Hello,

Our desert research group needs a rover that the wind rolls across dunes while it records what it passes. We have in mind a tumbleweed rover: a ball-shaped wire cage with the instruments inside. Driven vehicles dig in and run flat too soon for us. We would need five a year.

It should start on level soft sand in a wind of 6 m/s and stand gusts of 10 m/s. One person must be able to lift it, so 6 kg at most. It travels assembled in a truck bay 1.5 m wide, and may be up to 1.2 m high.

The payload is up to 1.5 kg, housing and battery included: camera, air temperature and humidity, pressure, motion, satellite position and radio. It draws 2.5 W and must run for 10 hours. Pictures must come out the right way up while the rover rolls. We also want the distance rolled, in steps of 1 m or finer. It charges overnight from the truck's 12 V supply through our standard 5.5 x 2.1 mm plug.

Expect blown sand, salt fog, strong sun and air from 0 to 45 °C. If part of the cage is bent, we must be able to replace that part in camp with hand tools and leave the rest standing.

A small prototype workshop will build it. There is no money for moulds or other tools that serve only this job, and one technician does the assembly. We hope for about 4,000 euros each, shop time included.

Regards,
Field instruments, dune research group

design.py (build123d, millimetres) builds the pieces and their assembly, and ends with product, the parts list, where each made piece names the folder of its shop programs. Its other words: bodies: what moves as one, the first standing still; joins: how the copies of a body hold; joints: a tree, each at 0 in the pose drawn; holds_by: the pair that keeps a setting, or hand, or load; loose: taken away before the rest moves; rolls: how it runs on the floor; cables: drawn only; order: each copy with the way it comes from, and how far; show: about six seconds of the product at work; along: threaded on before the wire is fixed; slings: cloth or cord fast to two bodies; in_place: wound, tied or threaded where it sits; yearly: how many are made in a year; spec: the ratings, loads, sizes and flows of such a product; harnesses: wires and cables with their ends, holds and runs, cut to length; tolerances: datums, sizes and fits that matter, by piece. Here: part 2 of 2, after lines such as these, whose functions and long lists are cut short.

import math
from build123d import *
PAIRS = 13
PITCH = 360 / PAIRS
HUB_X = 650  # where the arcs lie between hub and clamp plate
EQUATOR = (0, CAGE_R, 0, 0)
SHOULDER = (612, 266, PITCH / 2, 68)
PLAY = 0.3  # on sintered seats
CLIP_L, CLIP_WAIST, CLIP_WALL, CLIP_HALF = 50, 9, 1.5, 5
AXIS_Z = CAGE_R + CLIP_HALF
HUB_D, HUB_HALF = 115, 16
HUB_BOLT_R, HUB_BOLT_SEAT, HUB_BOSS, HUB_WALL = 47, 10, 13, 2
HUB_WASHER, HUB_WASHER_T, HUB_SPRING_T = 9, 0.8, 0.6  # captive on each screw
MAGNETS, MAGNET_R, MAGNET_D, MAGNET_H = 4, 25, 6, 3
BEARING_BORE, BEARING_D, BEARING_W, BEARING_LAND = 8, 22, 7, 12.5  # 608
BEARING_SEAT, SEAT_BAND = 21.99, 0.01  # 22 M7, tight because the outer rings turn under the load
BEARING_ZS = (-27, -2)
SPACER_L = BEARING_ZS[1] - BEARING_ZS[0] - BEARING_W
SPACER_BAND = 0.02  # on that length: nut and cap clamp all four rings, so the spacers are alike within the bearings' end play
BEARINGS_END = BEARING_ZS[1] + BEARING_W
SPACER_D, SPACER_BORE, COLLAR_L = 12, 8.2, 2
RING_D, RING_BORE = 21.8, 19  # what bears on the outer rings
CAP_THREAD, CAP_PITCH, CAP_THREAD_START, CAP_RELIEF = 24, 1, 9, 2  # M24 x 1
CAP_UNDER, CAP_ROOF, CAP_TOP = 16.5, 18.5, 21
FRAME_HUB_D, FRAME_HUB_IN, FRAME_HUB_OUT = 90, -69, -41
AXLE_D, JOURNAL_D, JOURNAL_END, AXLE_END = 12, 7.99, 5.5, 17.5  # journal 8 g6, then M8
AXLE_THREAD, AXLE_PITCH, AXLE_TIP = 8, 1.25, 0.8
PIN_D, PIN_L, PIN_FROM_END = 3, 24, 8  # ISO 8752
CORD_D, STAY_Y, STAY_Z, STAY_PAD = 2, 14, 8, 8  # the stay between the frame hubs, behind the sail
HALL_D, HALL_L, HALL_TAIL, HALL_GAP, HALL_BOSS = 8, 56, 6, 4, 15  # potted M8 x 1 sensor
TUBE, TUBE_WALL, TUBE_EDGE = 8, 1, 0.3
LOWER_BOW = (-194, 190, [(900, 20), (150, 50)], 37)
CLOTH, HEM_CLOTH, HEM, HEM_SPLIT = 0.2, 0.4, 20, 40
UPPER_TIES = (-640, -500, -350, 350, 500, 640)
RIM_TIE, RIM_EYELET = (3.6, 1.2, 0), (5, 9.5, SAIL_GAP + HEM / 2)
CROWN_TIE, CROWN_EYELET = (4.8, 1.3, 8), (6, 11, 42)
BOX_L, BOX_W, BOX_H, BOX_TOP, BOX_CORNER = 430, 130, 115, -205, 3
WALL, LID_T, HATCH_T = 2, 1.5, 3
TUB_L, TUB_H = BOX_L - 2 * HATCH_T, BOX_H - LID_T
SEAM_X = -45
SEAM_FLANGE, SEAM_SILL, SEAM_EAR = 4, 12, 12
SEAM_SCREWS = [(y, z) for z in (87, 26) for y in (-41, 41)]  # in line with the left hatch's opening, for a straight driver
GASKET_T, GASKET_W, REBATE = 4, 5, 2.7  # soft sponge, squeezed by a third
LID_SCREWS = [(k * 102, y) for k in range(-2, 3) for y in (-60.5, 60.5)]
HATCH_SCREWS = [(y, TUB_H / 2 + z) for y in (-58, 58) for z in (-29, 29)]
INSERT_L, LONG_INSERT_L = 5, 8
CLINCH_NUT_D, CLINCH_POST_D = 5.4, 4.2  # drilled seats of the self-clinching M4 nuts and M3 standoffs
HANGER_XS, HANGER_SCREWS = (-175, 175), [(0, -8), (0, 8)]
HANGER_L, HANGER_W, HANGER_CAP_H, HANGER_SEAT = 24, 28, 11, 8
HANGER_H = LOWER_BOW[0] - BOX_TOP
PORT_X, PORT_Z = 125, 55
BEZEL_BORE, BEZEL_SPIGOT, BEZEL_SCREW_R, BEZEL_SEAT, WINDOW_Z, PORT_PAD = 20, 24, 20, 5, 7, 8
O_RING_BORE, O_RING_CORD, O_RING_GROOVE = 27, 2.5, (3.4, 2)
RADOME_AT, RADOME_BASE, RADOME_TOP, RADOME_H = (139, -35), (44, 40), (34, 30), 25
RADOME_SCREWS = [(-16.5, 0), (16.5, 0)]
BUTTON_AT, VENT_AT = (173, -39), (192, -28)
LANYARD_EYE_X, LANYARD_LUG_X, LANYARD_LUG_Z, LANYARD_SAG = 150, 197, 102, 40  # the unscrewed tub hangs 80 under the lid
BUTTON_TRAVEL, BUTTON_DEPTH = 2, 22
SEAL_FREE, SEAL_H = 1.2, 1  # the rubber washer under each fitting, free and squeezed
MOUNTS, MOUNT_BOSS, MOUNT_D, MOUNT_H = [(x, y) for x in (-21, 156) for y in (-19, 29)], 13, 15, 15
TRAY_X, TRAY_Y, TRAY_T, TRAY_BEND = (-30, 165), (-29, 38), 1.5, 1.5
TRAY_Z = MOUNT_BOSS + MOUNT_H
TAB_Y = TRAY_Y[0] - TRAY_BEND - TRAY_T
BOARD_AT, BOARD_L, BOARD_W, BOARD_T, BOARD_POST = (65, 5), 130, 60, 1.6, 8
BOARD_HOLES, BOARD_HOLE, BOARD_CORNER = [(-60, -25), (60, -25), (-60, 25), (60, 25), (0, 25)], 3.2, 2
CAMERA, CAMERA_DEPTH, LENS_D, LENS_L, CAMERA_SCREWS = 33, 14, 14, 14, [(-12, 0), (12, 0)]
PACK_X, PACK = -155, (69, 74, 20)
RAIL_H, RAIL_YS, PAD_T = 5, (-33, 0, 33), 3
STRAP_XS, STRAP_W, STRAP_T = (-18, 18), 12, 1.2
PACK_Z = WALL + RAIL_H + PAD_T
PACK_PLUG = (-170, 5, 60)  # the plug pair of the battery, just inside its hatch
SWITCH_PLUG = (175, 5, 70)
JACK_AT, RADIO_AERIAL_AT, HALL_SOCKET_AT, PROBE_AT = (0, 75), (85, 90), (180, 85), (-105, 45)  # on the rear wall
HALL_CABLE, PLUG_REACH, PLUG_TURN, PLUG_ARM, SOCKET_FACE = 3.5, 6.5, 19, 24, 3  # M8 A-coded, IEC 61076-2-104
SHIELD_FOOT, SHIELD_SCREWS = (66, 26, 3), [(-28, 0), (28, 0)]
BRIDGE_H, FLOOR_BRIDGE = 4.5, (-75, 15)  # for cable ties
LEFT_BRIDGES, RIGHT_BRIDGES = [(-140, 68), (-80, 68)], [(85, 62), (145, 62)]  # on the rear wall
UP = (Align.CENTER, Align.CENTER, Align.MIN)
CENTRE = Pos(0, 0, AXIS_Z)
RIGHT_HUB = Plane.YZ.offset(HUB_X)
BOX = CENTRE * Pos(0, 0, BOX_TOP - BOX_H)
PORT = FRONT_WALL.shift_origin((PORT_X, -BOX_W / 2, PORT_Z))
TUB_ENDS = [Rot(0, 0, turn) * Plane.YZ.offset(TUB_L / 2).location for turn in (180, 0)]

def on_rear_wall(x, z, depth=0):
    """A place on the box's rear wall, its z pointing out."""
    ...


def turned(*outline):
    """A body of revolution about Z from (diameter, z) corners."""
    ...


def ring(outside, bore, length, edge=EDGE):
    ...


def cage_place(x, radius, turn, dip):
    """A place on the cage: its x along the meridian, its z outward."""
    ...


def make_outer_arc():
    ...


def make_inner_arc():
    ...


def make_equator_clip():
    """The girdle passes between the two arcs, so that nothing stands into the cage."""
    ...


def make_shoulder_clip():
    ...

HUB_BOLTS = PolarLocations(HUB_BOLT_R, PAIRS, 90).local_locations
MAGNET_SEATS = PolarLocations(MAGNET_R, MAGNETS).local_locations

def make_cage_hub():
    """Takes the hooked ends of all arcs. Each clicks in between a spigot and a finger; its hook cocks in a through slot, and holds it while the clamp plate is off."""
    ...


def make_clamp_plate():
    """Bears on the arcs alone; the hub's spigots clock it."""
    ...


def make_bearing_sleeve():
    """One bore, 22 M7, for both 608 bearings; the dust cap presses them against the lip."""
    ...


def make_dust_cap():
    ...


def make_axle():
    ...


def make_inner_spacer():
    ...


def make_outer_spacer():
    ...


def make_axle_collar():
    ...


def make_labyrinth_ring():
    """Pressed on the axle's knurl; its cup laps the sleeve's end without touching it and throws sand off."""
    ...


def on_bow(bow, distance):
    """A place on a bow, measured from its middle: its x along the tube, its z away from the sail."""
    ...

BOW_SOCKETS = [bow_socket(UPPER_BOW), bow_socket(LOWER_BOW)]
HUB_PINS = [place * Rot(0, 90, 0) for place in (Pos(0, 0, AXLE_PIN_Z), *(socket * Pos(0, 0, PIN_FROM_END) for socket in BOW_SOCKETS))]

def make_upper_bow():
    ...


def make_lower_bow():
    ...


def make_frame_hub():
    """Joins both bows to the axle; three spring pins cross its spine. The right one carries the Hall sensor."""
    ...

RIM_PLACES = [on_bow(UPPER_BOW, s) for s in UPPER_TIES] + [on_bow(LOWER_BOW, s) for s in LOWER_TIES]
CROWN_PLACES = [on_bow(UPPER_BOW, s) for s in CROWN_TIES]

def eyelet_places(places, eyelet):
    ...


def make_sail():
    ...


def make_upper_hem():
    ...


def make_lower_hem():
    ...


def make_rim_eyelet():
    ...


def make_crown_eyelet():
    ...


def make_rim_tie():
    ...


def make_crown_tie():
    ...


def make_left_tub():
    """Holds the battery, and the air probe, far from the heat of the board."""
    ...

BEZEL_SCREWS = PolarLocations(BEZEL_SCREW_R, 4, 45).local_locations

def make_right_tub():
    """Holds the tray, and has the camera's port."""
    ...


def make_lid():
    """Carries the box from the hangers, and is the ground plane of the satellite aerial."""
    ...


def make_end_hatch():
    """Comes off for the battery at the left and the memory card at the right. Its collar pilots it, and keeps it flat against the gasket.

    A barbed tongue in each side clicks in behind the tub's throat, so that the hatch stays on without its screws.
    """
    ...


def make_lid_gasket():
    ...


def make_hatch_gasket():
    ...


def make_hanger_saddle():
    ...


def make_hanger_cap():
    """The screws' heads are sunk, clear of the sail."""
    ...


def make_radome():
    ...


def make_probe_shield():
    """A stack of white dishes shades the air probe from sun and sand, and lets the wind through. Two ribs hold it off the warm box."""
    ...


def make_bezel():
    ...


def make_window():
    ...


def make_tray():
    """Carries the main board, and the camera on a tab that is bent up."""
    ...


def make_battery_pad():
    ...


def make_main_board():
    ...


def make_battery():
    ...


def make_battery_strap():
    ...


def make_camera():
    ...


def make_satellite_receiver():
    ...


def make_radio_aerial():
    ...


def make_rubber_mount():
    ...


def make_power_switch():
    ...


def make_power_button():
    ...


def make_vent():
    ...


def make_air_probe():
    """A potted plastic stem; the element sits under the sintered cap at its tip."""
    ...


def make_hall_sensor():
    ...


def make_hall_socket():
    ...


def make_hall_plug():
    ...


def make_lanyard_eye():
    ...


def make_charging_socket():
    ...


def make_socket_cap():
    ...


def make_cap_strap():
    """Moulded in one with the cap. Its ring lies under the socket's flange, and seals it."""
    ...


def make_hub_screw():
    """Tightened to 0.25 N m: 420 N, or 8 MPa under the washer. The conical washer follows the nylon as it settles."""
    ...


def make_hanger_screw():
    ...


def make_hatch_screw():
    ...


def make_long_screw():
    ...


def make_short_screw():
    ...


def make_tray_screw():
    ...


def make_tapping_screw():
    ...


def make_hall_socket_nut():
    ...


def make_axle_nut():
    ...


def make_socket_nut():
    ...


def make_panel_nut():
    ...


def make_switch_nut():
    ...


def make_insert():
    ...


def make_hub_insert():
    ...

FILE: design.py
def make_mount_insert():
    return turned((4, -LONG_INSERT_L), (5, -LONG_INSERT_L), (5, 0), (4, 0))


def make_clinch_nut():
    """Closed at its end, so that no dust follows the thread into the box."""
    return turned((4, -0.9), (CLINCH_NUT_D, -0.9), (CLINCH_NUT_D, 0), (7.9, 0), (7.9, 2.3), (5.2, 2.3), (5.2, 11.2), (0, 11.2), (0, 9), (4, 9))


def make_board_standoff():
    return ring(CLINCH_POST_D, 3, BOARD_POST, 0)


def make_spring_pin():
    with BuildPart() as pin:
        Cylinder(PIN_D / 2, PIN_L)
        chamfer(pin.edges().filter_by(GeomType.CIRCLE), 0.3)
        Hole(PIN_D / 2 - 0.6)
        with Locations((0, -PIN_D / 2)):
            Box(0.4, PIN_D, PIN_L, mode=Mode.SUBTRACT)
    return pin.part


def make_bezel_seal():
    with BuildPart() as seal:
        Torus((O_RING_BORE + O_RING_CORD) / 2, O_RING_CORD / 2)
    return seal.part


def make_panel_seal():
    return ring(15, 12, SEAL_FREE, 0)


def make_magnet():
    with BuildPart() as magnet:
        Cylinder(MAGNET_D / 2, MAGNET_H, align=UP)
    return magnet.part


def make_bearing_inner_ring():
    return ring(BEARING_LAND, BEARING_BORE, BEARING_W)


def make_bearing_outer_ring():
    return ring(BEARING_D, BEARING_LAND + 0.2, BEARING_W)


# ---------------------------------------------------------------- places

FLIP = Rot(180, 0, 0)
HUBS = [CENTRE * Rot(0, 0, turn) * RIGHT_HUB.location for turn in (180, 0)]  # left, right
ARCS = [CENTRE * Rot(180 + k * PITCH, 0, 0) for k in range(PAIRS)]
EQUATOR_CLIPS = [place * cage_place(*EQUATOR) for place in ARCS]
SHOULDER_CLIPS = [place * Rot(0, 0, turn) * cage_place(*SHOULDER) for turn in (180, 0) for place in ARCS]
SAIL = CENTRE * Plane.XZ.location
HEM_ZS = (CLOTH / 2, -CLOTH / 2 - HEM_CLOTH)
HALL = HUBS[1] * Pos(MAGNET_R, 0)
HALL_TIP = HALL * Pos(0, 0, -HUB_HALF - HALL_GAP)
LID = BOX * Pos(0, 0, BOX_H)
UNDER_LID = Pos(0, 0, -LID_T) * FLIP
HANGERS = [LID * Pos(x, 0, HANGER_H) for x in HANGER_XS]
HANGER_BOLTS = [hanger * Pos(at) for hanger in HANGERS for at in HANGER_SCREWS]
TRAY = BOX * Pos(0, 0, TRAY_Z)
BOARD = TRAY * Pos(*BOARD_AT, BOARD_POST)
CAMERA_PLACE = BOX * Pos(PORT_X, TAB_Y, PORT_Z) * Rot(90, 0, 0)
BEZEL = BOX * PORT.location
JACK = BOX * on_rear_wall(*JACK_AT)
PROBE = BOX * on_rear_wall(*PROBE_AT)
HALL_SOCKET = BOX * on_rear_wall(*HALL_SOCKET_AT)
HALL_PLUG = HALL_SOCKET * Pos(0, 0, SOCKET_FACE - PLUG_REACH) * Rot(0, 0, -60)
BEHIND_WALL = Pos(0, 0, -WALL) * FLIP
RADIO_AERIAL = BOX * on_rear_wall(*RADIO_AERIAL_AT, WALL)
LID_FIXINGS = [BOX * Pos(x, y, TUB_H) for x, y in LID_SCREWS]
HATCH_FIXINGS = [BOX * end * Pos(at) for end in TUB_ENDS for at in HATCH_SCREWS]
SEAM_FIXINGS = [BOX * Pos(SEAM_X, y, z) * Rot(0, -90, 0) for y, z in SEAM_SCREWS]
BEZEL_FIXINGS = [BEZEL * at for at in BEZEL_SCREWS]

if __name__ == "__main__":
    inner_arc, outer_arc = make_inner_arc(), make_outer_arc()
    equator_clip, shoulder_clip = make_equator_clip(), make_shoulder_clip()
    cage_hub, clamp_plate, sleeve, dust_cap = make_cage_hub(), make_clamp_plate(), make_bearing_sleeve(), make_dust_cap()
    inner_ring, outer_ring = make_bearing_inner_ring(), make_bearing_outer_ring()
    inner_spacer, outer_spacer, collar = make_inner_spacer(), make_outer_spacer(), make_axle_collar()
    frame_hub, axle, labyrinth, spring_pin = make_frame_hub(), make_axle(), make_labyrinth_ring(), make_spring_pin()
    upper_hem, lower_hem = make_upper_hem(), make_lower_hem()
    rim_eyelet, crown_eyelet, rim_tie, crown_tie = make_rim_eyelet(), make_crown_eyelet(), make_rim_tie(), make_crown_tie()
    hatch, hatch_gasket, saddle, hanger_cap = make_end_hatch(), make_hatch_gasket(), make_hanger_saddle(), make_hanger_cap()
    strap, mount, magnet, panel_seal = make_battery_strap(), make_rubber_mount(), make_magnet(), make_panel_seal()
    tapping_screw, hub_screw, hanger_screw, tray_screw = make_tapping_screw(), make_hub_screw(), make_hanger_screw(), make_tray_screw()
    hatch_screw, long_screw, short_screw = make_hatch_screw(), make_long_screw(), make_short_screw()
    thin_nut, axle_nut, panel_nut, clinch_nut = make_socket_nut(), make_axle_nut(), make_panel_nut(), make_clinch_nut()
    insert, hub_insert, mount_insert = make_insert(), make_hub_insert(), make_mount_insert()
    board_standoff, lanyard_eye = make_board_standoff(), make_lanyard_eye()

    assembly = Compound(children=[
        CENTRE * make_lower_bow(),  # Lower bow-1
        CENTRE * make_upper_bow(),  # Upper bow-1
        *[hub * frame_hub for hub in HUBS],  # Frame hub
        *[hub * axle for hub in HUBS],  # Axle
        *[hub * pin * spring_pin for pin in HUB_PINS for hub in HUBS],  # Spring pin
        *[hub * labyrinth for hub in HUBS],  # Labyrinth ring
        *[hub * Pos(0, 0, z) * inner_ring for hub in HUBS for z in BEARING_ZS],  # Bearing inner ring
        *[hub * Pos(0, 0, z) * outer_ring for hub in HUBS for z in BEARING_ZS],  # Bearing outer ring
        *[hub * Pos(0, 0, BEARING_ZS[0] + BEARING_W) * inner_spacer for hub in HUBS],  # Inner spacer
        *[hub * Pos(0, 0, BEARING_ZS[0] + BEARING_W) * outer_spacer for hub in HUBS],  # Outer spacer
        *[hub * Pos(0, 0, BEARINGS_END) * collar for hub in HUBS],  # Axle collar
        *[hub * Pos(0, 0, BEARINGS_END + COLLAR_L) * axle_nut for hub in HUBS],  # Axle nut
        *[hub * sleeve for hub in HUBS],  # Bearing sleeve
        *[hub * dust_cap for hub in HUBS],  # Dust cap
        *[hub * cage_hub for hub in HUBS],  # Cage hub
        *[hub * clamp_plate for hub in HUBS],  # Clamp plate
        *[hub * bolt * Pos(0, 0, HUB_BOLT_SEAT) * hub_screw for hub in HUBS for bolt in HUB_BOLTS],  # Hub screw
        *[hub * bolt * Pos(0, 0, -HUB_HALF) * FLIP * hub_insert for hub in HUBS for bolt in HUB_BOLTS],  # Hub insert
        *[HUBS[1] * seat * Pos(0, 0, -HUB_HALF) * magnet for seat in MAGNET_SEATS],  # Magnet
        *[place * inner_arc for place in ARCS],  # Inner arc
        *[place * outer_arc for place in ARCS],  # Outer arc
        *[place * equator_clip for place in EQUATOR_CLIPS],  # Equator clip
        *[place * shoulder_clip for place in SHOULDER_CLIPS],  # Shoulder clip
        SAIL * Pos(0, 0, -CLOTH / 2) * make_sail(),  # Sail-1
        *[SAIL * Pos(0, 0, z) * upper_hem for z in HEM_ZS],  # Upper hem
        *[SAIL * Pos(0, 0, z) * lower_hem for z in HEM_ZS],  # Lower hem
        *[CENTRE * place * rim_eyelet for place in eyelet_places(RIM_PLACES, RIM_EYELET)],  # Rim eyelet
        *[CENTRE * place * crown_eyelet for place in eyelet_places(CROWN_PLACES, CROWN_EYELET)],  # Crown eyelet
        *[CENTRE * place * rim_tie for place in RIM_PLACES],  # Rim tie
        *[CENTRE * place * crown_tie for place in CROWN_PLACES],  # Crown tie
        HALL_TIP * make_hall_sensor(),  # Hall sensor-1
        *[HALL * face * thin_nut for face in (Pos(0, 0, FRAME_HUB_IN) * FLIP, Pos(0, 0, FRAME_HUB_OUT))],  # Sensor nut
        HALL_SOCKET * make_hall_socket(),  # Hall socket-1
        HALL_SOCKET * BEHIND_WALL * make_hall_socket_nut(),  # Hall socket nut-1
        HALL_PLUG * make_hall_plug(),  # Hall plug-1
        BOX * make_left_tub(),  # Left tub-1
        BOX * make_right_tub(),  # Right tub-1
        *[place * insert for place in SEAM_FIXINGS],  # Seam insert
        *[place * Pos(0, 0, SEAM_FLANGE) * long_screw for place in SEAM_FIXINGS],  # Seam screw
        BOX * Pos(0, 0, TUB_H - REBATE) * make_lid_gasket(),  # Lid gasket-1
        BOX * Pos(0, 0, TUB_H) * make_lid(),  # Lid-1
        *[place * insert for place in LID_FIXINGS],  # Lid insert
        *[place * Pos(0, 0, LID_T) * short_screw for place in LID_FIXINGS],  # Lid screw
        *[BOX * end * Pos(0, TUB_H / 2, -REBATE) * hatch_gasket for end in TUB_ENDS],  # Hatch gasket
        *[BOX * end * hatch for end in TUB_ENDS],  # End hatch
        *[place * insert for place in HATCH_FIXINGS],  # Hatch insert
        *[place * Pos(0, 0, HATCH_T) * hatch_screw for place in HATCH_FIXINGS],  # Hatch screw
        *[place * saddle for place in HANGERS],  # Hanger saddle
        *[place * hanger_cap for place in HANGERS],  # Hanger cap
        *[place * Pos(0, 0, HANGER_SEAT) * hanger_screw for place in HANGER_BOLTS],  # Hanger screw
        *[place * Pos(0, 0, -HANGER_H) * UNDER_LID * clinch_nut for place in HANGER_BOLTS],  # Clinch nut
        LID * Pos(RADOME_AT) * make_satellite_receiver(),  # Satellite receiver-1
        LID * Pos(RADOME_AT) * make_radome(),  # Radome-1
        *[LID * Pos(RADOME_AT) * Pos(at) * UNDER_LID * tapping_screw for at in RADOME_SCREWS],  # Radome screw
        LID * Pos(BUTTON_AT) * make_power_switch(),  # Power switch-1
        LID * Pos(BUTTON_AT) * make_power_button(),  # Power button-1
        LID * Pos(BUTTON_AT) * UNDER_LID * make_switch_nut(),  # Switch nut-1
        LID * Pos(VENT_AT) * make_vent(),  # Vent-1
        *[place * Pos(0, 0, (SEAL_H - SEAL_FREE) / 2) * panel_seal for place in (LID * Pos(BUTTON_AT), LID * Pos(VENT_AT), PROBE)],  # Panel seal
        *[place * panel_nut for place in (LID * Pos(VENT_AT) * UNDER_LID, PROBE * BEHIND_WALL)],  # Panel nut
        *[LID * Pos(side * LANYARD_EYE_X, 0) * UNDER_LID * lanyard_eye for side in (-1, 1)],  # Lanyard eye
        PROBE * make_air_probe(),  # Air probe-1
        Pos(PROBE.position) * make_probe_shield(),  # Probe shield-1
        *[PROBE * Pos(at) * insert for at in SHIELD_SCREWS],  # Shield insert
        *[PROBE * Pos(*at, SHIELD_FOOT[2]) * hatch_screw for at in SHIELD_SCREWS],  # Shield screw
        BEZEL * make_bezel(),  # Bezel-1
        BEZEL * Pos(0, 0, WINDOW_Z) * make_window(),  # Window-1
        BEZEL * Pos(0, 0, O_RING_GROOVE[1] / 2) * make_bezel_seal(),  # Bezel seal-1
        *[place * insert for place in BEZEL_FIXINGS],  # Bezel insert
        *[place * Pos(0, 0, BEZEL_SEAT) * long_screw for place in BEZEL_FIXINGS],  # Bezel screw
        *[BOX * Pos(*at, MOUNT_BOSS) * mount_insert for at in MOUNTS],  # Mount insert
        *[BOX * Pos(*at, MOUNT_BOSS) * mount for at in MOUNTS],  # Rubber mount
        TRAY * make_tray(),  # Tray-1
        *[TRAY * Pos(*at, TRAY_T) * tray_screw for at in MOUNTS],  # Tray screw
        *[BOARD * Pos(*at, -BOARD_POST) * board_standoff for at in BOARD_HOLES],  # Board standoff
        BOARD * make_main_board(),  # Main board-1
        *[BOARD * Pos(*at, BOARD_T) * short_screw for at in BOARD_HOLES],  # Board screw
        CAMERA_PLACE * make_camera(),  # Camera-1
        *[CAMERA_PLACE * Pos(*at, -TRAY_T) * FLIP * short_screw for at in CAMERA_SCREWS],  # Camera screw
        BOX * Pos(PACK_X, 0, PACK_Z - PAD_T) * make_battery_pad(),  # Battery pad-1
        BOX * Pos(PACK_X, 0, PACK_Z) * make_battery(),  # Battery-1
        *[BOX * Pos(PACK_X + x, 0, WALL) * strap for x in STRAP_XS],  # Battery strap
        JACK * Pos(0, 0, SEAL_H) * make_charging_socket(),  # Charging socket-1
        JACK * BEHIND_WALL * thin_nut,  # Socket nut-1
        JACK * Pos(0, 0, SEAL_H) * make_socket_cap(),  # Socket cap-1
        JACK * make_cap_strap(),  # Cap strap-1
        RADIO_AERIAL * make_radio_aerial(),  # Radio aerial-1
    ])

# ---------------------------------------------------------------- product


def copies(name, count, first=1):
    return [f"{name}-{k}" for k in range(first, first + count)]


def made(material, finish, *names, **more):
    return {name: {"folder": name.lower().replace(" ", "_"), "material": material, "finish": finish, **more} for name in names}


def bought(article, finish, *names, **more):
    return {name: {"bought": article, "finish": finish, **more} for name in names}


def thread(male, d, pitch, start, end, at=(0, 0)):
    return {"male": male, "d": d, "pitch": pitch, "from": [*at, start], "to": [*at, end]}


def spacer_tolerance(outside, bore):
    land = (outside + bore) / 4
    return {"datums": [[land, 0, 0]], "features": [{"at": [land, 0, SPACER_L], "place": SPACER_BAND}]}


def point(place, *at):
    return [round(v, 3) for v in (place * Pos(*at)).position]


def way(place, *along):
    return [round(v, 6) for v in (place * Pos(*along)).position - place.position]


def put(names, side=None, travel=40):
    names = [names] if isinstance(names, str) else names
    return {"put": names, "from": side, "travel": travel} if side else {"put": names}


def group(name, *steps):
    return {"group": name, "steps": list(steps)}


ABOVE, BELOW, FRONT, REAR, LEFT, RIGHT = [0, 0, 1], [0, 0, -1], [0, -1, 0], [0, 1, 0], [-1, 0, 0], [1, 0, 0]
SIDES = [(1, LEFT, RIGHT), (2, RIGHT, LEFT)]  # copy, outward, inward
WHITE, GREY, RED, STAINLESS = "#e2e0de plastic", "#a9a8b2 plastic", "#c8200f anodised aluminium", "stainless steel"

# Each clip with its place, its inner arc and its outer arc.
CROSSINGS = [(f"Equator clip-{k + 1}", place, k, k) for k, place in enumerate(EQUATOR_CLIPS)]
CROSSINGS += [(f"Shoulder clip-{k + 1}", place, (k + (1 if k >= PAIRS else -1)) % PAIRS, k % PAIRS) for k, place in enumerate(SHOULDER_CLIPS)]
# Each tie and eyelet with its bow.
LACING = [(f"Rim %s-{k + 1}", "Upper" if k < len(UPPER_TIES) else "Lower") for k in range(len(RIM_PLACES))]
LACING += [(f"Crown %s-{k + 1}", "Upper") for k in range(len(CROWN_PLACES))]


def hub_steps(n, outward, inward):
    """Frame hub with its axle, and cage hub with its bearings, each built aside."""
    bearing = [[f"Bearing inner ring-{k}", f"Bearing outer ring-{k}"] for k in (2 * n - 1, 2 * n)]
    sensor = [put("Hall sensor-1", inward, 70), put("Sensor nut-1", inward), put("Sensor nut-2", outward)] if n == 2 else []
    return [
        group(f"frame hub {n}", put(f"Frame hub-{n}"), *sensor, put(f"Axle-{n}", inward, 100), put(f"Spring pin-{n}", way(HUBS[n - 1], -1, 0, 0), 70),
              put(f"Labyrinth ring-{n}", outward, 70)),
        group(f"cage hub {n}", put(f"Cage hub-{n}"), *([put(copies("Magnet", MAGNETS), inward)] if n == 2 else []),
              put(copies("Hub insert", PAIRS, 1 + (n - 1) * PAIRS), inward), put(f"Bearing sleeve-{n}", outward),
              put(bearing[0], outward, 50), put(f"Inner spacer-{n}", outward, 50), put(f"Outer spacer-{n}", outward, 50), put(bearing[1], outward)),
    ]


def girdle():
    """The cord round the equator. It is hitched through each clip and draws the sprung arcs in with 30 N, so that all of them share a load."""
    eyes = [Vector(point(place, 0, y)) for place in EQUATOR_CLIPS for y in (CLIP_WAIST / 2, -CLIP_WAIST / 2)]
    spans = zip(eyes[1::2], eyes[2::2] + eyes[:1])
    return [["cage", list(eye), list((end - start).normalized())] for start, end in spans for eye in (start, end)]


def stay():
    """The cord that keeps the hubs from spreading: a loop through both frame hubs, tied to length. The arcs stretch it with 50 N."""
    pad = HUB_X + FRAME_HUB_IN + STAY_PAD
    stations = [(0, STAY_Z, RIGHT), (pad, STAY_Z, RIGHT), (pad + CORD_D, 0, BELOW), (pad, -STAY_Z, LEFT),
                (-pad, -STAY_Z, LEFT), (-pad - CORD_D, 0, ABOVE), (-pad, STAY_Z, RIGHT), (-CORD_D, STAY_Z, RIGHT)]
    return [["frame", point(CENTRE, x, STAY_Y, z), heading] for x, z, heading in stations]


def lanyard(side):
    """Carries the tub under the lid once its screws are out, before any lead comes taut."""
    stations = [(LANYARD_EYE_X, TUB_H - 3, BELOW), ((LANYARD_EYE_X + LANYARD_LUG_X) / 2, TUB_H - 3 - LANYARD_SAG, [side, 0, 0]), (LANYARD_LUG_X, LANYARD_LUG_Z, ABOVE)]
    return [["frame", point(BOX, side * x, 0, z), heading] for x, z, heading in stations]


def socket(ref, **more):
    return {"board": "Main board-1", "ref": ref, **more}


def tied(copy, place, *at):
    return {"tie": copy, "at": point(place, *at), "along": way(place, 1, 0, 0)}


def wall_ties(copy, bridges):
    return {f"wall{k}": tied(copy, BOX * on_rear_wall(x, z, WALL + BRIDGE_H + 1.8), 0, 0) for k, (x, z) in enumerate(bridges, 1)}


def pin_to_pin(start, end, *wires):
    return [[net, f"{start}.{pin}", f"{end}.{pin}", size, amps] for pin, (net, size, amps) in enumerate(wires, 1)]


# Rails: 7.4 V from the pack through the 3 A fuse and the power switch, 0.4 A. From it, by a switching converter each:
# 3.3 V, 1 A (controller, radio, card, sensors, camera; air probe through 100 ohms) and 5 V, 1 A (satellite receiver; Hall sensor through 100 ohms).
# The socket takes 12 to 20 V, 1 A. The charger on the main board gives 8.3 V, 1 A, and only while the pack's thermistor reads 0 to 45 C.
# Nothing is driven, so there is no stop circuit, and no wire crosses the hubs.
HALL_TIES = (555, 480, 390, 320)  # along the lower bow, behind it
PACK_WIRES = [("VBAT", "AWG22 silicone red", 1), ("NTC", "AWG26 silicone white", 0.001), ("GND", "AWG22 silicone black", 1)]
SWITCH_WIRES = [("VFUSED", "AWG22 silicone red", 0.7), ("VSW", "AWG22 silicone orange", 0.7)]
HALL_CORES = [("HALL_V", "1", "brown"), ("HALL_IN", "4", "black"), ("GND", "3", "blue")]  # with their M8 pins
HARNESSES = [
    {"name": "Pack", "after": "Battery strap-2",
     "ends": {"pack": {"on": "Battery-1", "by": "lead", "at": point(BOX, PACK_X + PACK[0] / 2, -20, PACK_Z + PACK[2] / 2), "out": RIGHT, "row": REAR, "pitch": 2},
              "pair": {"by": "Micro-Fit 1x3", "mates": "Battery.pair", "at": point(BOX, *PACK_PLUG), "out": FRONT, "row": RIGHT}},
     "runs": [["pack", 130, point(BOX, -125, -30, 55), "pair"]],
     "wires": pin_to_pin("pack", "pair", *PACK_WIRES)},
    {"name": "Battery", "after": "Tray screw-4",
     "ends": {"pair": {"by": "Micro-Fit 1x3", "mates": "Pack.pair", "at": point(BOX, *PACK_PLUG), "out": REAR, "row": RIGHT}, "main": socket("J1")},
     "holds": wall_ties("Left tub-1", LEFT_BRIDGES),
     "runs": [["pair", 65, "wall1", 62, "wall2", 125, "main"]],
     "wires": pin_to_pin("pair", "main", *PACK_WIRES)},
    {"name": "Probe", "after": "Tray screw-4",
     "ends": {"probe": {"on": "Air probe-1", "by": "lead", "at": point(PROBE, 0, 0, -8), "out": FRONT, "row": RIGHT, "pitch": 1.25}, "main": socket("J10")},
     "holds": {"floor": tied("Left tub-1", BOX, *FLOOR_BRIDGE, WALL + BRIDGE_H + 1.2)},
     "runs": [{"via": ["probe", 80, "floor", 130, "main"], "cover": "twisted"}],
     "wires": pin_to_pin("probe", "main", ("AIR_V", "AWG28 red", 0.002), ("AIR_SDA", "AWG28 green", 0.001), ("GND", "AWG28 black", 0.002), ("AIR_SCL", "AWG28 yellow", 0.001))},
    {"name": "Charger", "after": "Tray screw-4",
     "ends": {"jack": {"on": "Charging socket-1", "by": "solder", "at": point(JACK, 0, 0, SEAL_H - 13), "out": FRONT, "row": RIGHT, "pitch": 3.5}, "main": socket("J3")},
     "runs": [["jack", 55, "main"]],
     "wires": pin_to_pin("jack", "main", ("VCHG", "AWG24 silicone red", 1), ("GND", "AWG24 silicone black", 1))},
    {"name": "Camera", "after": "Tray screw-4",
     "ends": {"camera": {"on": "Camera-1", "by": "JST GH 6", "at": point(CAMERA_PLACE, 0, CAMERA / 2 + 2, CAMERA_DEPTH / 2), "out": ABOVE, "row": RIGHT}, "main": socket("J4")},
     "runs": [["camera", 75, "main"]],
     "wires": pin_to_pin("camera", "main", ("+3V3", "AWG28 red", 0.2), ("GND", "AWG28 black", 0.2), ("SCK", "AWG28 white", 0.01),
                         ("MISO", "AWG28 brown", 0.01), ("MOSI", "AWG28 yellow", 0.01), ("CS_CAM", "AWG28 orange", 0.01))},
    {"name": "Aerial", "after": "Tray screw-4",
     "ends": {"aerial": {"on": "Radio aerial-1", "by": "lead", "at": point(RADIO_AERIAL, 0, 0, -0.8), "out": FRONT}, "main": socket("J7", exit=REAR)},
     "runs": [["aerial", 90, "main"]],
     "cables": [{"kind": "coax 1.13", "d": 1.13, "from": "aerial", "to": "main", "amps": 0.05}]},
    {"name": "Switch", "after": "Tray screw-4",
     "ends": {"main": socket("J2"), "pair": {"by": "Micro-Fit 1x2", "mates": "Lid.pair", "at": point(BOX, *SWITCH_PLUG), "out": REAR, "row": RIGHT}},
     "holds": wall_ties("Right tub-1", RIGHT_BRIDGES),
     "runs": [{"via": ["main", 60, "wall1", 62, "wall2", 100, "pair"], "cover": "twisted"}],
     "wires": pin_to_pin("main", "pair", *SWITCH_WIRES)},
    {"name": "Lid", "after": "Switch nut-1",
     "ends": {"switch": {"on": "Power switch-1", "by": "solder", "at": point(LID, *BUTTON_AT, -BUTTON_DEPTH), "out": BELOW, "row": RIGHT, "pitch": 5},
              "pair": {"by": "Micro-Fit 1x2", "mates": "Switch.pair", "at": point(BOX, *SWITCH_PLUG), "out": FRONT, "row": RIGHT}},
     "runs": [{"via": ["switch", 80, "pair"], "cover": "twisted"}],
     "wires": pin_to_pin("switch", "pair", *SWITCH_WIRES)},
    {"name": "Satellite", "after": "Tray screw-4",
     "ends": {"main": socket("J5"), "receiver": {"on": "Satellite receiver-1", "by": "JST GH 4", "at": point(LID, *RADOME_AT, -4), "out": BELOW, "row": RIGHT}},
     "runs": [{"via": ["main", 195, "receiver"], "cover": "twisted"}],
     "wires": pin_to_pin("main", "receiver", ("+5V", "AWG28 red", 0.05), ("GNSS_RX", "AWG28 green", 0.01), ("GNSS_TX", "AWG28 white", 0.01), ("GND", "AWG28 black", 0.05))},
    {"name": "Hall inlet", "after": "Tray screw-4",
     "ends": {"inlet": {"on": "Hall socket-1", "by": "solder", "at": point(HALL_SOCKET, 0, 0, -15), "out": FRONT,
                        "pins": {pin: point(HALL_SOCKET * Rot(0, 0, turn), 1.7, 0, -15) for pin, turn in (("1", 30), ("3", 150), ("4", 270))}},
              "main": socket("J6")},
     "runs": [{"via": ["inlet", 100, "main"], "cover": "twisted"}],
     "wires": [[net, f"inlet.{pin}", f"main.{k}", f"AWG28 {colour}", 0.01] for k, (net, pin, colour) in enumerate(HALL_CORES, 1)]},
    {"name": "Hall", "after": "Hall plug-1",
     "ends": {"hall": {"on": "Hall sensor-1", "by": "lead", "at": point(HALL_TIP, 0, 0, -HALL_L - HALL_TAIL), "out": LEFT},
              "box": {"on": "Hall socket-1", "drawn": "Hall plug-1", "by": "M8 3", "at": point(HALL_PLUG, PLUG_ARM, 0, PLUG_TURN), "out": way(HALL_PLUG, 1, 0, 0)}},
     "holds": {f"bow{k}": tied("Lower bow-1", CENTRE * on_bow(LOWER_BOW, s), 0, (TUBE + HALL_CABLE + PLAY) / 2) for k, s in enumerate(HALL_TIES, 1)},
     "runs": [["hall", 130, "bow1", 76, "bow2", 91, "bow3", 71, "bow4", 190, "box"]],
     "cables": [{"kind": "3x0.14 PUR cable", "d": HALL_CABLE, "from": "hall", "to": "box", "cores": [[net, pin, pin, colour, 0.01] for net, pin, colour in HALL_CORES]}]},
]

product = {
    "name": "Wind-driven wire-cage desert rover",
    "yearly": 5,
    "pieces": {
        **made("spring steel", "#2c2826 paint", "Inner arc", "Outer arc", flexible=True),  # galvanised wire EN 10270-1 SH
        **made("PA12", WHITE, "Equator clip", "Shoulder clip", "Cage hub", "Clamp plate", "Frame hub", "Hanger saddle", "Hanger cap", "Radome", "Probe shield"),
        **made("PA12", GREY, "Left tub", "Right tub", "End hatch"),
        **made("PA12", "black plastic", "Bezel"),
        **made("aluminium 7075-T6", RED, "Axle", threads=[thread(True, AXLE_THREAD, AXLE_PITCH, JOURNAL_END, AXLE_END)]),
        **made("aluminium 6061-T6", RED, "Bearing sleeve", threads=[thread(False, CAP_THREAD, CAP_PITCH, CAP_THREAD_START - 1, HUB_HALF)]),
        **made("aluminium 6061-T6", RED, "Dust cap", threads=[thread(True, CAP_THREAD, CAP_PITCH, CAP_THREAD_START, CAP_UNDER - CAP_RELIEF)]),
        **made("aluminium 6061-T6", "aluminium", "Inner spacer", "Outer spacer", "Axle collar"),
        **made("aluminium 7075-T6", "#b9bbbd anodised aluminium", "Upper bow", "Lower bow"),  # tent-pole tube, anodised once bent and drilled
        **made("acetal (POM)", WHITE, "Labyrinth ring"),
        **made("fabric", "#e0400a fabric", "Sail"),  # polyester ripstop
        **made("fabric", "#8c1606 fabric", "Upper hem", "Lower hem"),
        **made("aluminium 5052-H32", "white paint", "Lid"),
        **made("aluminium 5052-H32", "aluminium", "Tray"),
        **made("acrylic", "clear", "Window"),
        **made("foam", "black foam", "Lid gasket", "Hatch gasket", "Battery pad"),  # closed-cell EPDM sponge, adhesive on one face
        **made("FR4", "green", "Main board"),
        **bought("BEARING 608", STAINLESS, "Bearing inner ring", "Bearing outer ring"),  # stainless, sealed on both sides, clearance C3
        # Machine screws without a locknut, studs and panel nuts go in with a removable thread locker, which has no join
        **bought("socket cap screw M3 x 25 with captive conical spring washer and 9 mm plain washer, stainless", STAINLESS, "Hub screw",
                 material="stainless steel 304", grams=2.1, threads=[thread(True, 3, 0.5, -1, HUB_WASHER_T + HUB_SPRING_T - 25)]),
        **bought("ISO7380 M4x25", STAINLESS, "Hanger screw"),
        **bought("ISO7380 M3x6", STAINLESS, "Board screw", "Camera screw", "Lid screw"),
        **bought("ISO7380 M3x8", "black stainless steel", "Hatch screw", "Shield screw"),
        **bought("ISO7380 M3x10", STAINLESS, "Seam screw"),
        **bought("ISO7380 M3x10", "black stainless steel", "Bezel screw"),
        **bought("ISO7380 M4x5", STAINLESS, "Tray screw"),
        **bought("TAPPING 2.2x9.5", STAINLESS, "Radome screw"),
        **bought("ISO7040 M8", STAINLESS, "Axle nut"),
        **bought("ISO4035 M8x1", STAINLESS, "Socket nut", "Sensor nut"),
        **bought("INSERT M3x5", "brass", "Lid insert", "Hatch insert", "Seam insert", "Bezel insert", "Shield insert"),
        **bought("INSERT M3x8", "brass", "Hub insert"),
        **bought("INSERT M4x8", "brass", "Mount insert"),
        **bought("self-clinching blind nut M4, hole 5.4, for sheet from 1 mm", STAINLESS, "Clinch nut", material="stainless steel 303", grams=1.5,
                 threads=[thread(False, 4, 0.7, -0.9, 7.1)]),
        **bought("STANDOFF M3x8", STAINLESS, "Board standoff"),
        **bought("MAGNET 6x3", "nickel", "Magnet"),
        **bought("ORING 27x2.5", "black rubber", "Bezel seal"),
        **bought("flat sealing washer 12 x 15 x 1.2, EPDM", "black rubber", "Panel seal", material="rubber EPDM", grams=0.1),
        **bought("JACK 5.5x2.1", "nickel", "Charging socket"),
        **bought("dust cap for a 10 mm DC socket, with tab, strap and ring", "grey rubber", "Socket cap", "Cap strap", material="silicone", grams=0.4),
        **bought("slotted spring pin ISO 8752 3 x 24, stainless", STAINLESS, "Spring pin", material="stainless spring steel 301", grams=0.8, flexible=True),
        **bought("cable tie mount 19 x 19, nylon", "white plastic", "Lanyard eye", material="PA66", grams=0.8),
        **bought("nickel-plated sail eyelet 5 x 9.5, set on its washer", "nickel", "Rim eyelet", material="brass", grams=0.3),
        **bought("nickel-plated sail eyelet 6 x 11, set on its washer", "nickel", "Crown eyelet", material="brass", grams=0.4),
        **bought("cable tie 3.6 x 140, nylon, 180 N", "white plastic", "Rim tie", material="PA66", grams=0.5, flexible=True),
        **bought("cable tie 4.8 x 200, nylon, 220 N", "white plastic", "Crown tie", material="PA66", grams=1.1, flexible=True),
        **bought("hook-and-loop strap 12 x 250", "black fabric", "Battery strap", material="nylon webbing", grams=2, flexible=True),
        **bought("rubber buffer mount 15 x 15 M4, stud 10 mm and tapped hole", "black rubber", "Rubber mount", material="steel", grams=7.6,  # rubber between steel plates
                 threads=[thread(True, 4, 0.7, 0, -10), thread(False, 4, 0.7, MOUNT_H, MOUNT_H - 4)]),
        **bought("lithium-ion battery pack 2S2P 18650, 7.4 V 5.2 Ah, with protection board, balancer, thermistor (10k, B 3380) and lead", "blue plastic", "Battery", material="PVC", grams=200),
        **bought("SPI camera module 5 MP, 3.3 V 0.6 W, M12 lens, 33 x 33 case", "black plastic", "Camera", material="ABS", grams=20,
                 threads=[thread(False, 3, 0.5, 0, 6, at) for at in CAMERA_SCREWS]),
        **bought("GNSS receiver module with patch aerial 22 x 20, 5 V 0.25 W", "beige plastic", "Satellite receiver", material="ceramic", grams=6),
        **bought("self-adhesive 915 MHz antenna 80 x 14 with U.FL lead", "black plastic", "Radio aerial", material="FR4", grams=2),
        **bought("panel push button 12 mm, latching, raised, IP67, 3 A 36 V", STAINLESS, "Power switch", material="stainless steel 304", grams=9, threads=[thread(True, 12, 0.75, 0, -12)]),
        **bought("panel push button 12 mm, latching, raised, IP67, 3 A 36 V", "red plastic", "Power button", material="PC", grams=1),
        **bought("thin panel nut M12x0.75, hexagon 14, 2 thick, brass", "nickel", "Switch nut", material="brass", grams=1.1, threads=[thread(False, 12, 0.75, 0, 2)]),
        **bought("membrane vent plug M12 x 1.5, IP68", "white plastic", "Vent", material="PA6", grams=3, threads=[thread(True, 12, 1.5, SEAL_H, -7)]),

        **bought("air temperature and humidity probe SHT31, I2C, 3.3 V, M12 x 1.5 wall thread, sintered PE cap, potted lead", "white plastic", "Air probe",
                 material="PC", grams=7, threads=[thread(True, 12, 1.5, SEAL_H, -8)]),
        **bought("Hall proximity sensor M8 x 1, omnipolar, NPN, 3.8 to 24 V 5 mA, IP67, potted cable", "nickel", "Hall sensor",
                 material="brass", grams=12, threads=[thread(True, HALL_D, 1, -0.5, -HALL_L)]),
        **bought("M8 panel socket, 3 pins, front mount with seal, IP67, 60 V 3 A", "nickel", "Hall socket", material="brass", grams=6,
                 threads=[thread(True, 10, 0.75, 0, -12), thread(False, 8, 1, SOCKET_FACE, -4)]),
        **bought("thin panel nut M10x0.75, hexagon 12, 2.5 thick, brass", "nickel", "Hall socket nut", material="brass", grams=1, threads=[thread(False, 10, 0.75, 0, 2.5)]),
        **bought("M8 cable plug, 3 pins, angled, IP67, 60 V 3 A", "black plastic", "Hall plug", material="PA66", grams=6,
                 threads=[thread(True, 8, 1, 0, PLUG_REACH)]),
        **bought("thin panel nut M12x1.5, hexagon 15, 2.8 thick, brass", "nickel", "Panel nut", material="brass", grams=2.3, threads=[thread(False, 12, 1.5, 0, 2.8)]),
    },
    "bodies": {
        "frame": ["Lower bow-1", "Upper bow-1", "Sail-1"],
        "cage": [name for piece, count in (
            ("Cage hub", 2), ("Clamp plate", 2), ("Bearing sleeve", 2), ("Dust cap", 2), ("Outer spacer", 2), ("Bearing outer ring", 4), ("Magnet", MAGNETS),
            ("Hub screw", 2 * PAIRS), ("Hub insert", 2 * PAIRS), ("Inner arc", PAIRS), ("Outer arc", PAIRS), ("Equator clip", PAIRS), ("Shoulder clip", 2 * PAIRS),
        ) for name in copies(piece, count)],
        "button": ["Power button-1"],
        "socket cap": ["Socket cap-1"],
    },
    "joins": [
        # The prongs hold each crossing while its toughened epoxy cures; the wire is rubbed bare there.
        *[[clip, arc_copy, "glue"] for clip, _, inner, outer in CROSSINGS for arc_copy in (f"Inner arc-{inner + 1}", f"Outer arc-{outer + 1}")],
        *[[f"Bearing outer ring-{k + 1}", f"Bearing sleeve-{k // 2 + 1}", "press"] for k in range(4)],
        *[[f"Bearing sleeve-{n}", f"Cage hub-{n}", "glue"] for n in (1, 2)],
        *[[f"Dust cap-{n}", f"Bearing sleeve-{n}", "glue"] for n in (1, 2)],  # removable thread locker
        *[[f"Labyrinth ring-{n}", f"Axle-{n}", "press"] for n in (1, 2)],
        *[[f"Spring pin-{k + 1}", held, "press"] for k, held in enumerate(["Axle-1", "Axle-2", "Upper bow-1", "Upper bow-1", "Lower bow-1", "Lower bow-1"])],
        *[[f"Spring pin-{k + 1}", f"Frame hub-{k % 2 + 1}", "press"] for k in range(6)],
        *[[name, "Cage hub-2", "glue"] for name in copies("Magnet", MAGNETS)],  # north and south outward in turn
        *[[name, "Sail-1", "sew"] for name in copies("Upper hem", 2) + copies("Lower hem", 2)],
        *[[name % "eyelet", "Sail-1", "crimp"] for name, _ in LACING],
        *[[name % "tie", name % "eyelet", "tie"] for name, _ in LACING],
        *[[name % "tie", f"{bow} bow-1", "tie"] for name, bow in LACING],
        ["Left tub-1", "Right tub-1", "glue"],  # sealant in the screwed seam
        # The inserts are knurled and melted in
        *[[f"Lid insert-{k + 1}", "Left tub-1" if x < SEAM_X else "Right tub-1", "press"] for k, (x, _) in enumerate(LID_SCREWS)],
        *[[name, f"Cage hub-{k // PAIRS + 1}", "press"] for k, name in enumerate(copies("Hub insert", 2 * PAIRS))],
        *[[name, "Left tub-1", "press"] for name in copies("Hatch insert", 4) + copies("Shield insert", 2)],
        *[[name, "Right tub-1", "press"] for name in copies("Hatch insert", 4, 5) + copies("Seam insert", 4) + copies("Bezel insert", 4) + copies("Mount insert", 4)],
        # The sheet flows into the knurled undercut of each clinch nut and standoff
        *[[name, "Lid-1", "press"] for name in copies("Clinch nut", 4)],
        *[[name, "Tray-1", "press"] for name in copies("Board standoff", 5)],
        ["Window-1", "Bezel-1", "glue"],
        ["Satellite receiver-1", "Lid-1", "glue"],  # foam tape
        ["Radome-1", "Lid-1", "glue"],  # sealant under the screwed rim
        ["Hall socket-1", "Right tub-1", "glue"],  # sealant under its flange, on the rough wall
        *[[name, "Lid-1", "glue"] for name in copies("Lanyard eye", 2)],  # epoxy
        *[[gasket_copy, f"{side} tub-1", "glue"] for n, side in ((1, "Left"), (2, "Right")) for gasket_copy in (f"Hatch gasket-{n}", "Lid gasket-1")],  # self-adhesive
        *[[f"End hatch-{n}", f"{side} tub-1", "snap"] for n, side in ((1, "Left"), (2, "Right"))],
        ["Radio aerial-1", "Right tub-1", "glue"],  # self-adhesive
        ["Battery pad-1", "Left tub-1", "glue"],  # self-adhesive
        *[[name, held, "tie"] for name in copies("Battery strap", 2) for held in ("Battery-1", "Left tub-1")],
    ],
    "joints": [
        {"name": "hubs", "type": "hinge", "on": "frame", "moves": "cage", "at": [0, 0, AXIS_Z], "axis": [1, 0, 0]},
        {"name": "power", "type": "slide", "on": "frame", "moves": "button", "at": point(LID, *BUTTON_AT), "axis": [0, 0, -1], "range": [0, BUTTON_TRAVEL],
         "holds_by": ["Power button-1", "Power switch-1"]},
        {"name": "uncap", "type": "slide", "on": "frame", "moves": "socket cap", "at": point(JACK, 0, 0), "axis": REAR, "range": [0, 15], "loose": True},
    ],
    "rolls": {"along": [0, -1, 0], "wheels": [["hubs", *copies("Equator clip", PAIRS), *copies("Outer arc", PAIRS), *copies("Inner arc", PAIRS)]]},
    "slings": [["Cap strap-1", "frame", "socket cap"]],
    "cables": [  # aramid braid in a polyester cover, without its knots and hitches
        {"d": CORD_D, "finish": "#3a2a22 fabric", "through": girdle()},
        {"d": CORD_D, "finish": "#3a2a22 fabric", "through": stay()},
        *[{"d": CORD_D, "finish": "#3a2a22 fabric", "through": lanyard(side)} for side in (-1, 1)],
    ],
    "harnesses": HARNESSES,
    "tolerances": {
        "Bearing sleeve": {"features": [{"at": [0, 0, BEARING_ZS[1]], "d": BEARING_SEAT, "size": [-SEAT_BAND, SEAT_BAND]}]},
        "Inner spacer": spacer_tolerance(SPACER_D, SPACER_BORE),
        "Outer spacer": spacer_tolerance(RING_D, RING_BORE),
    },
    "order": [
        put("Right tub-1"),
        put(copies("Seam insert", 4), LEFT), put(copies("Mount insert", 4), ABOVE, 130), put(copies("Bezel insert", 4), FRONT),
        put("Left tub-1", LEFT),
        put(copies("Seam screw", 4), LEFT, 200),
        put(copies("Lid insert", 10), ABOVE), put(copies("Hatch insert", 4), LEFT), put(copies("Hatch insert", 4, 5), RIGHT),
        group("port", put("Bezel-1"), put("Window-1", FRONT), put("Bezel seal-1", REAR)),
        put("@port", FRONT), put(copies("Bezel screw", 4), FRONT),
        put("Cap strap-1", REAR), put("Charging socket-1", REAR), put("Socket nut-1", FRONT, 20), put("Socket cap-1", REAR),
        put("Hall socket-1", REAR), put("Hall socket nut-1", FRONT, 20), put("Radio aerial-1", FRONT, 30),
        put(copies("Shield insert", 2), REAR), put("Panel seal-3", REAR), put("Air probe-1", REAR), put("Panel nut-2", FRONT, 20),
        put("Probe shield-1", REAR, 60), put(copies("Shield screw", 2), REAR, 80),
        put("Battery pad-1", ABOVE, 130),
        put(copies("Rubber mount", 4), ABOVE, 130),
        group("tray", put("Tray-1"), put(copies("Board standoff", 5), BELOW), put("Camera-1", FRONT), put(copies("Camera screw", 2), REAR),
              put("Main board-1", ABOVE), put(copies("Board screw", 5), ABOVE)),
        {"put": ["@tray"], "path": [[0, 11, 0], [0, 0, 120]]},
        put(copies("Tray screw", 4), ABOVE, 100),
        put("Lid gasket-1", ABOVE),
        group("lid", put("Lid-1"), put(copies("Clinch nut", 4), BELOW), put(copies("Lanyard eye", 2), BELOW), put(copies("Panel seal", 2), ABOVE),
              put(["Power switch-1", "Power button-1"], ABOVE), put("Switch nut-1", BELOW),
              put("Vent-1", ABOVE), put("Panel nut-1", BELOW),
              put("Satellite receiver-1", ABOVE), put("Radome-1", ABOVE), put(copies("Radome screw", 2), BELOW)),
        put("@lid", ABOVE, 60), put(copies("Lid screw", 10), ABOVE),
        put(copies("Hanger saddle", 2), ABOVE), put("Lower bow-1", ABOVE), put(copies("Hanger cap", 2), ABOVE),
        put(copies("Hanger screw", 4), ABOVE),
        *[step for side in SIDES for step in hub_steps(*side)],
        *[put(f"@frame hub {n}", way(hub * BOW_SOCKETS[1], 0, 0, -1), 50) for n, hub in enumerate(HUBS, 1)],
        put("Upper bow-1", ABOVE, 50), put(copies("Spring pin", 4, 3), REAR, 70),
        put("Hall plug-1", REAR),
        # The battery goes in as it is changed: through its hatch and over the rails' stops.
        {"put": ["Battery-1"], "path": [[0, 0, 12], [-120, 0, 0]]}, {"put": copies("Battery strap", 2), "in_place": "threaded"},
        *[put(names, outward) for n, outward, _ in SIDES for names in (f"Hatch gasket-{n}", f"End hatch-{n}", copies("Hatch screw", 4, 4 * n - 3))],
        group("sail", put("Sail-1"), *[put(f"{hem} hem-{n}", side) for hem in ("Upper", "Lower") for n, side in ((1, FRONT), (2, REAR))],
              put([name % "eyelet" for name, _ in LACING], FRONT)),
        {"put": ["@sail"], "path": [[0, 10, 0], [0, 60, 10]]},
        {"put": [name % "tie" for name, _ in LACING], "in_place": "tied"},
        *[put(names, outward, 70) for n, outward, _ in SIDES for names in (f"@cage hub {n}", f"Axle collar-{n}", f"Axle nut-{n}")],
        *[put(f"Inner arc-{k + 1}", way(place, 0, 0, 1), 100) for k, place in enumerate(ARCS)],
        *[put(clip, way(place, 0, 0, 1), 15) for clip, place, _, _ in CROSSINGS],
        *[put(f"Outer arc-{k + 1}", way(place, 0, 0, 1), 100) for k, place in enumerate(ARCS)],
        *[put(names, outward) for n, outward, _ in SIDES for names in (f"Clamp plate-{n}", copies("Hub screw", PAIRS, 1 + (n - 1) * PAIRS), f"Dust cap-{n}")],
    ],
    "show": [
        {"move": {"power": BUTTON_TRAVEL}, "seconds": 0.5},
        {"move": {"roll": 400}, "seconds": 1.5},
        {"move": {"roll": 2000}, "seconds": 4},
    ],
    "spec": {
        "grams": 4600,
        "size": [1400, 1050, 1050],
        "volts": 7.4, "watts": 2.5, "run_hours": 10,
        "loads": [{"on": "Upper bow-1", "newtons": 20, "way": FRONT}, {"on": "Lower bow-1", "newtons": 20, "way": FRONT}],  # the sail at 10 m/s, as two point loads
    },
}
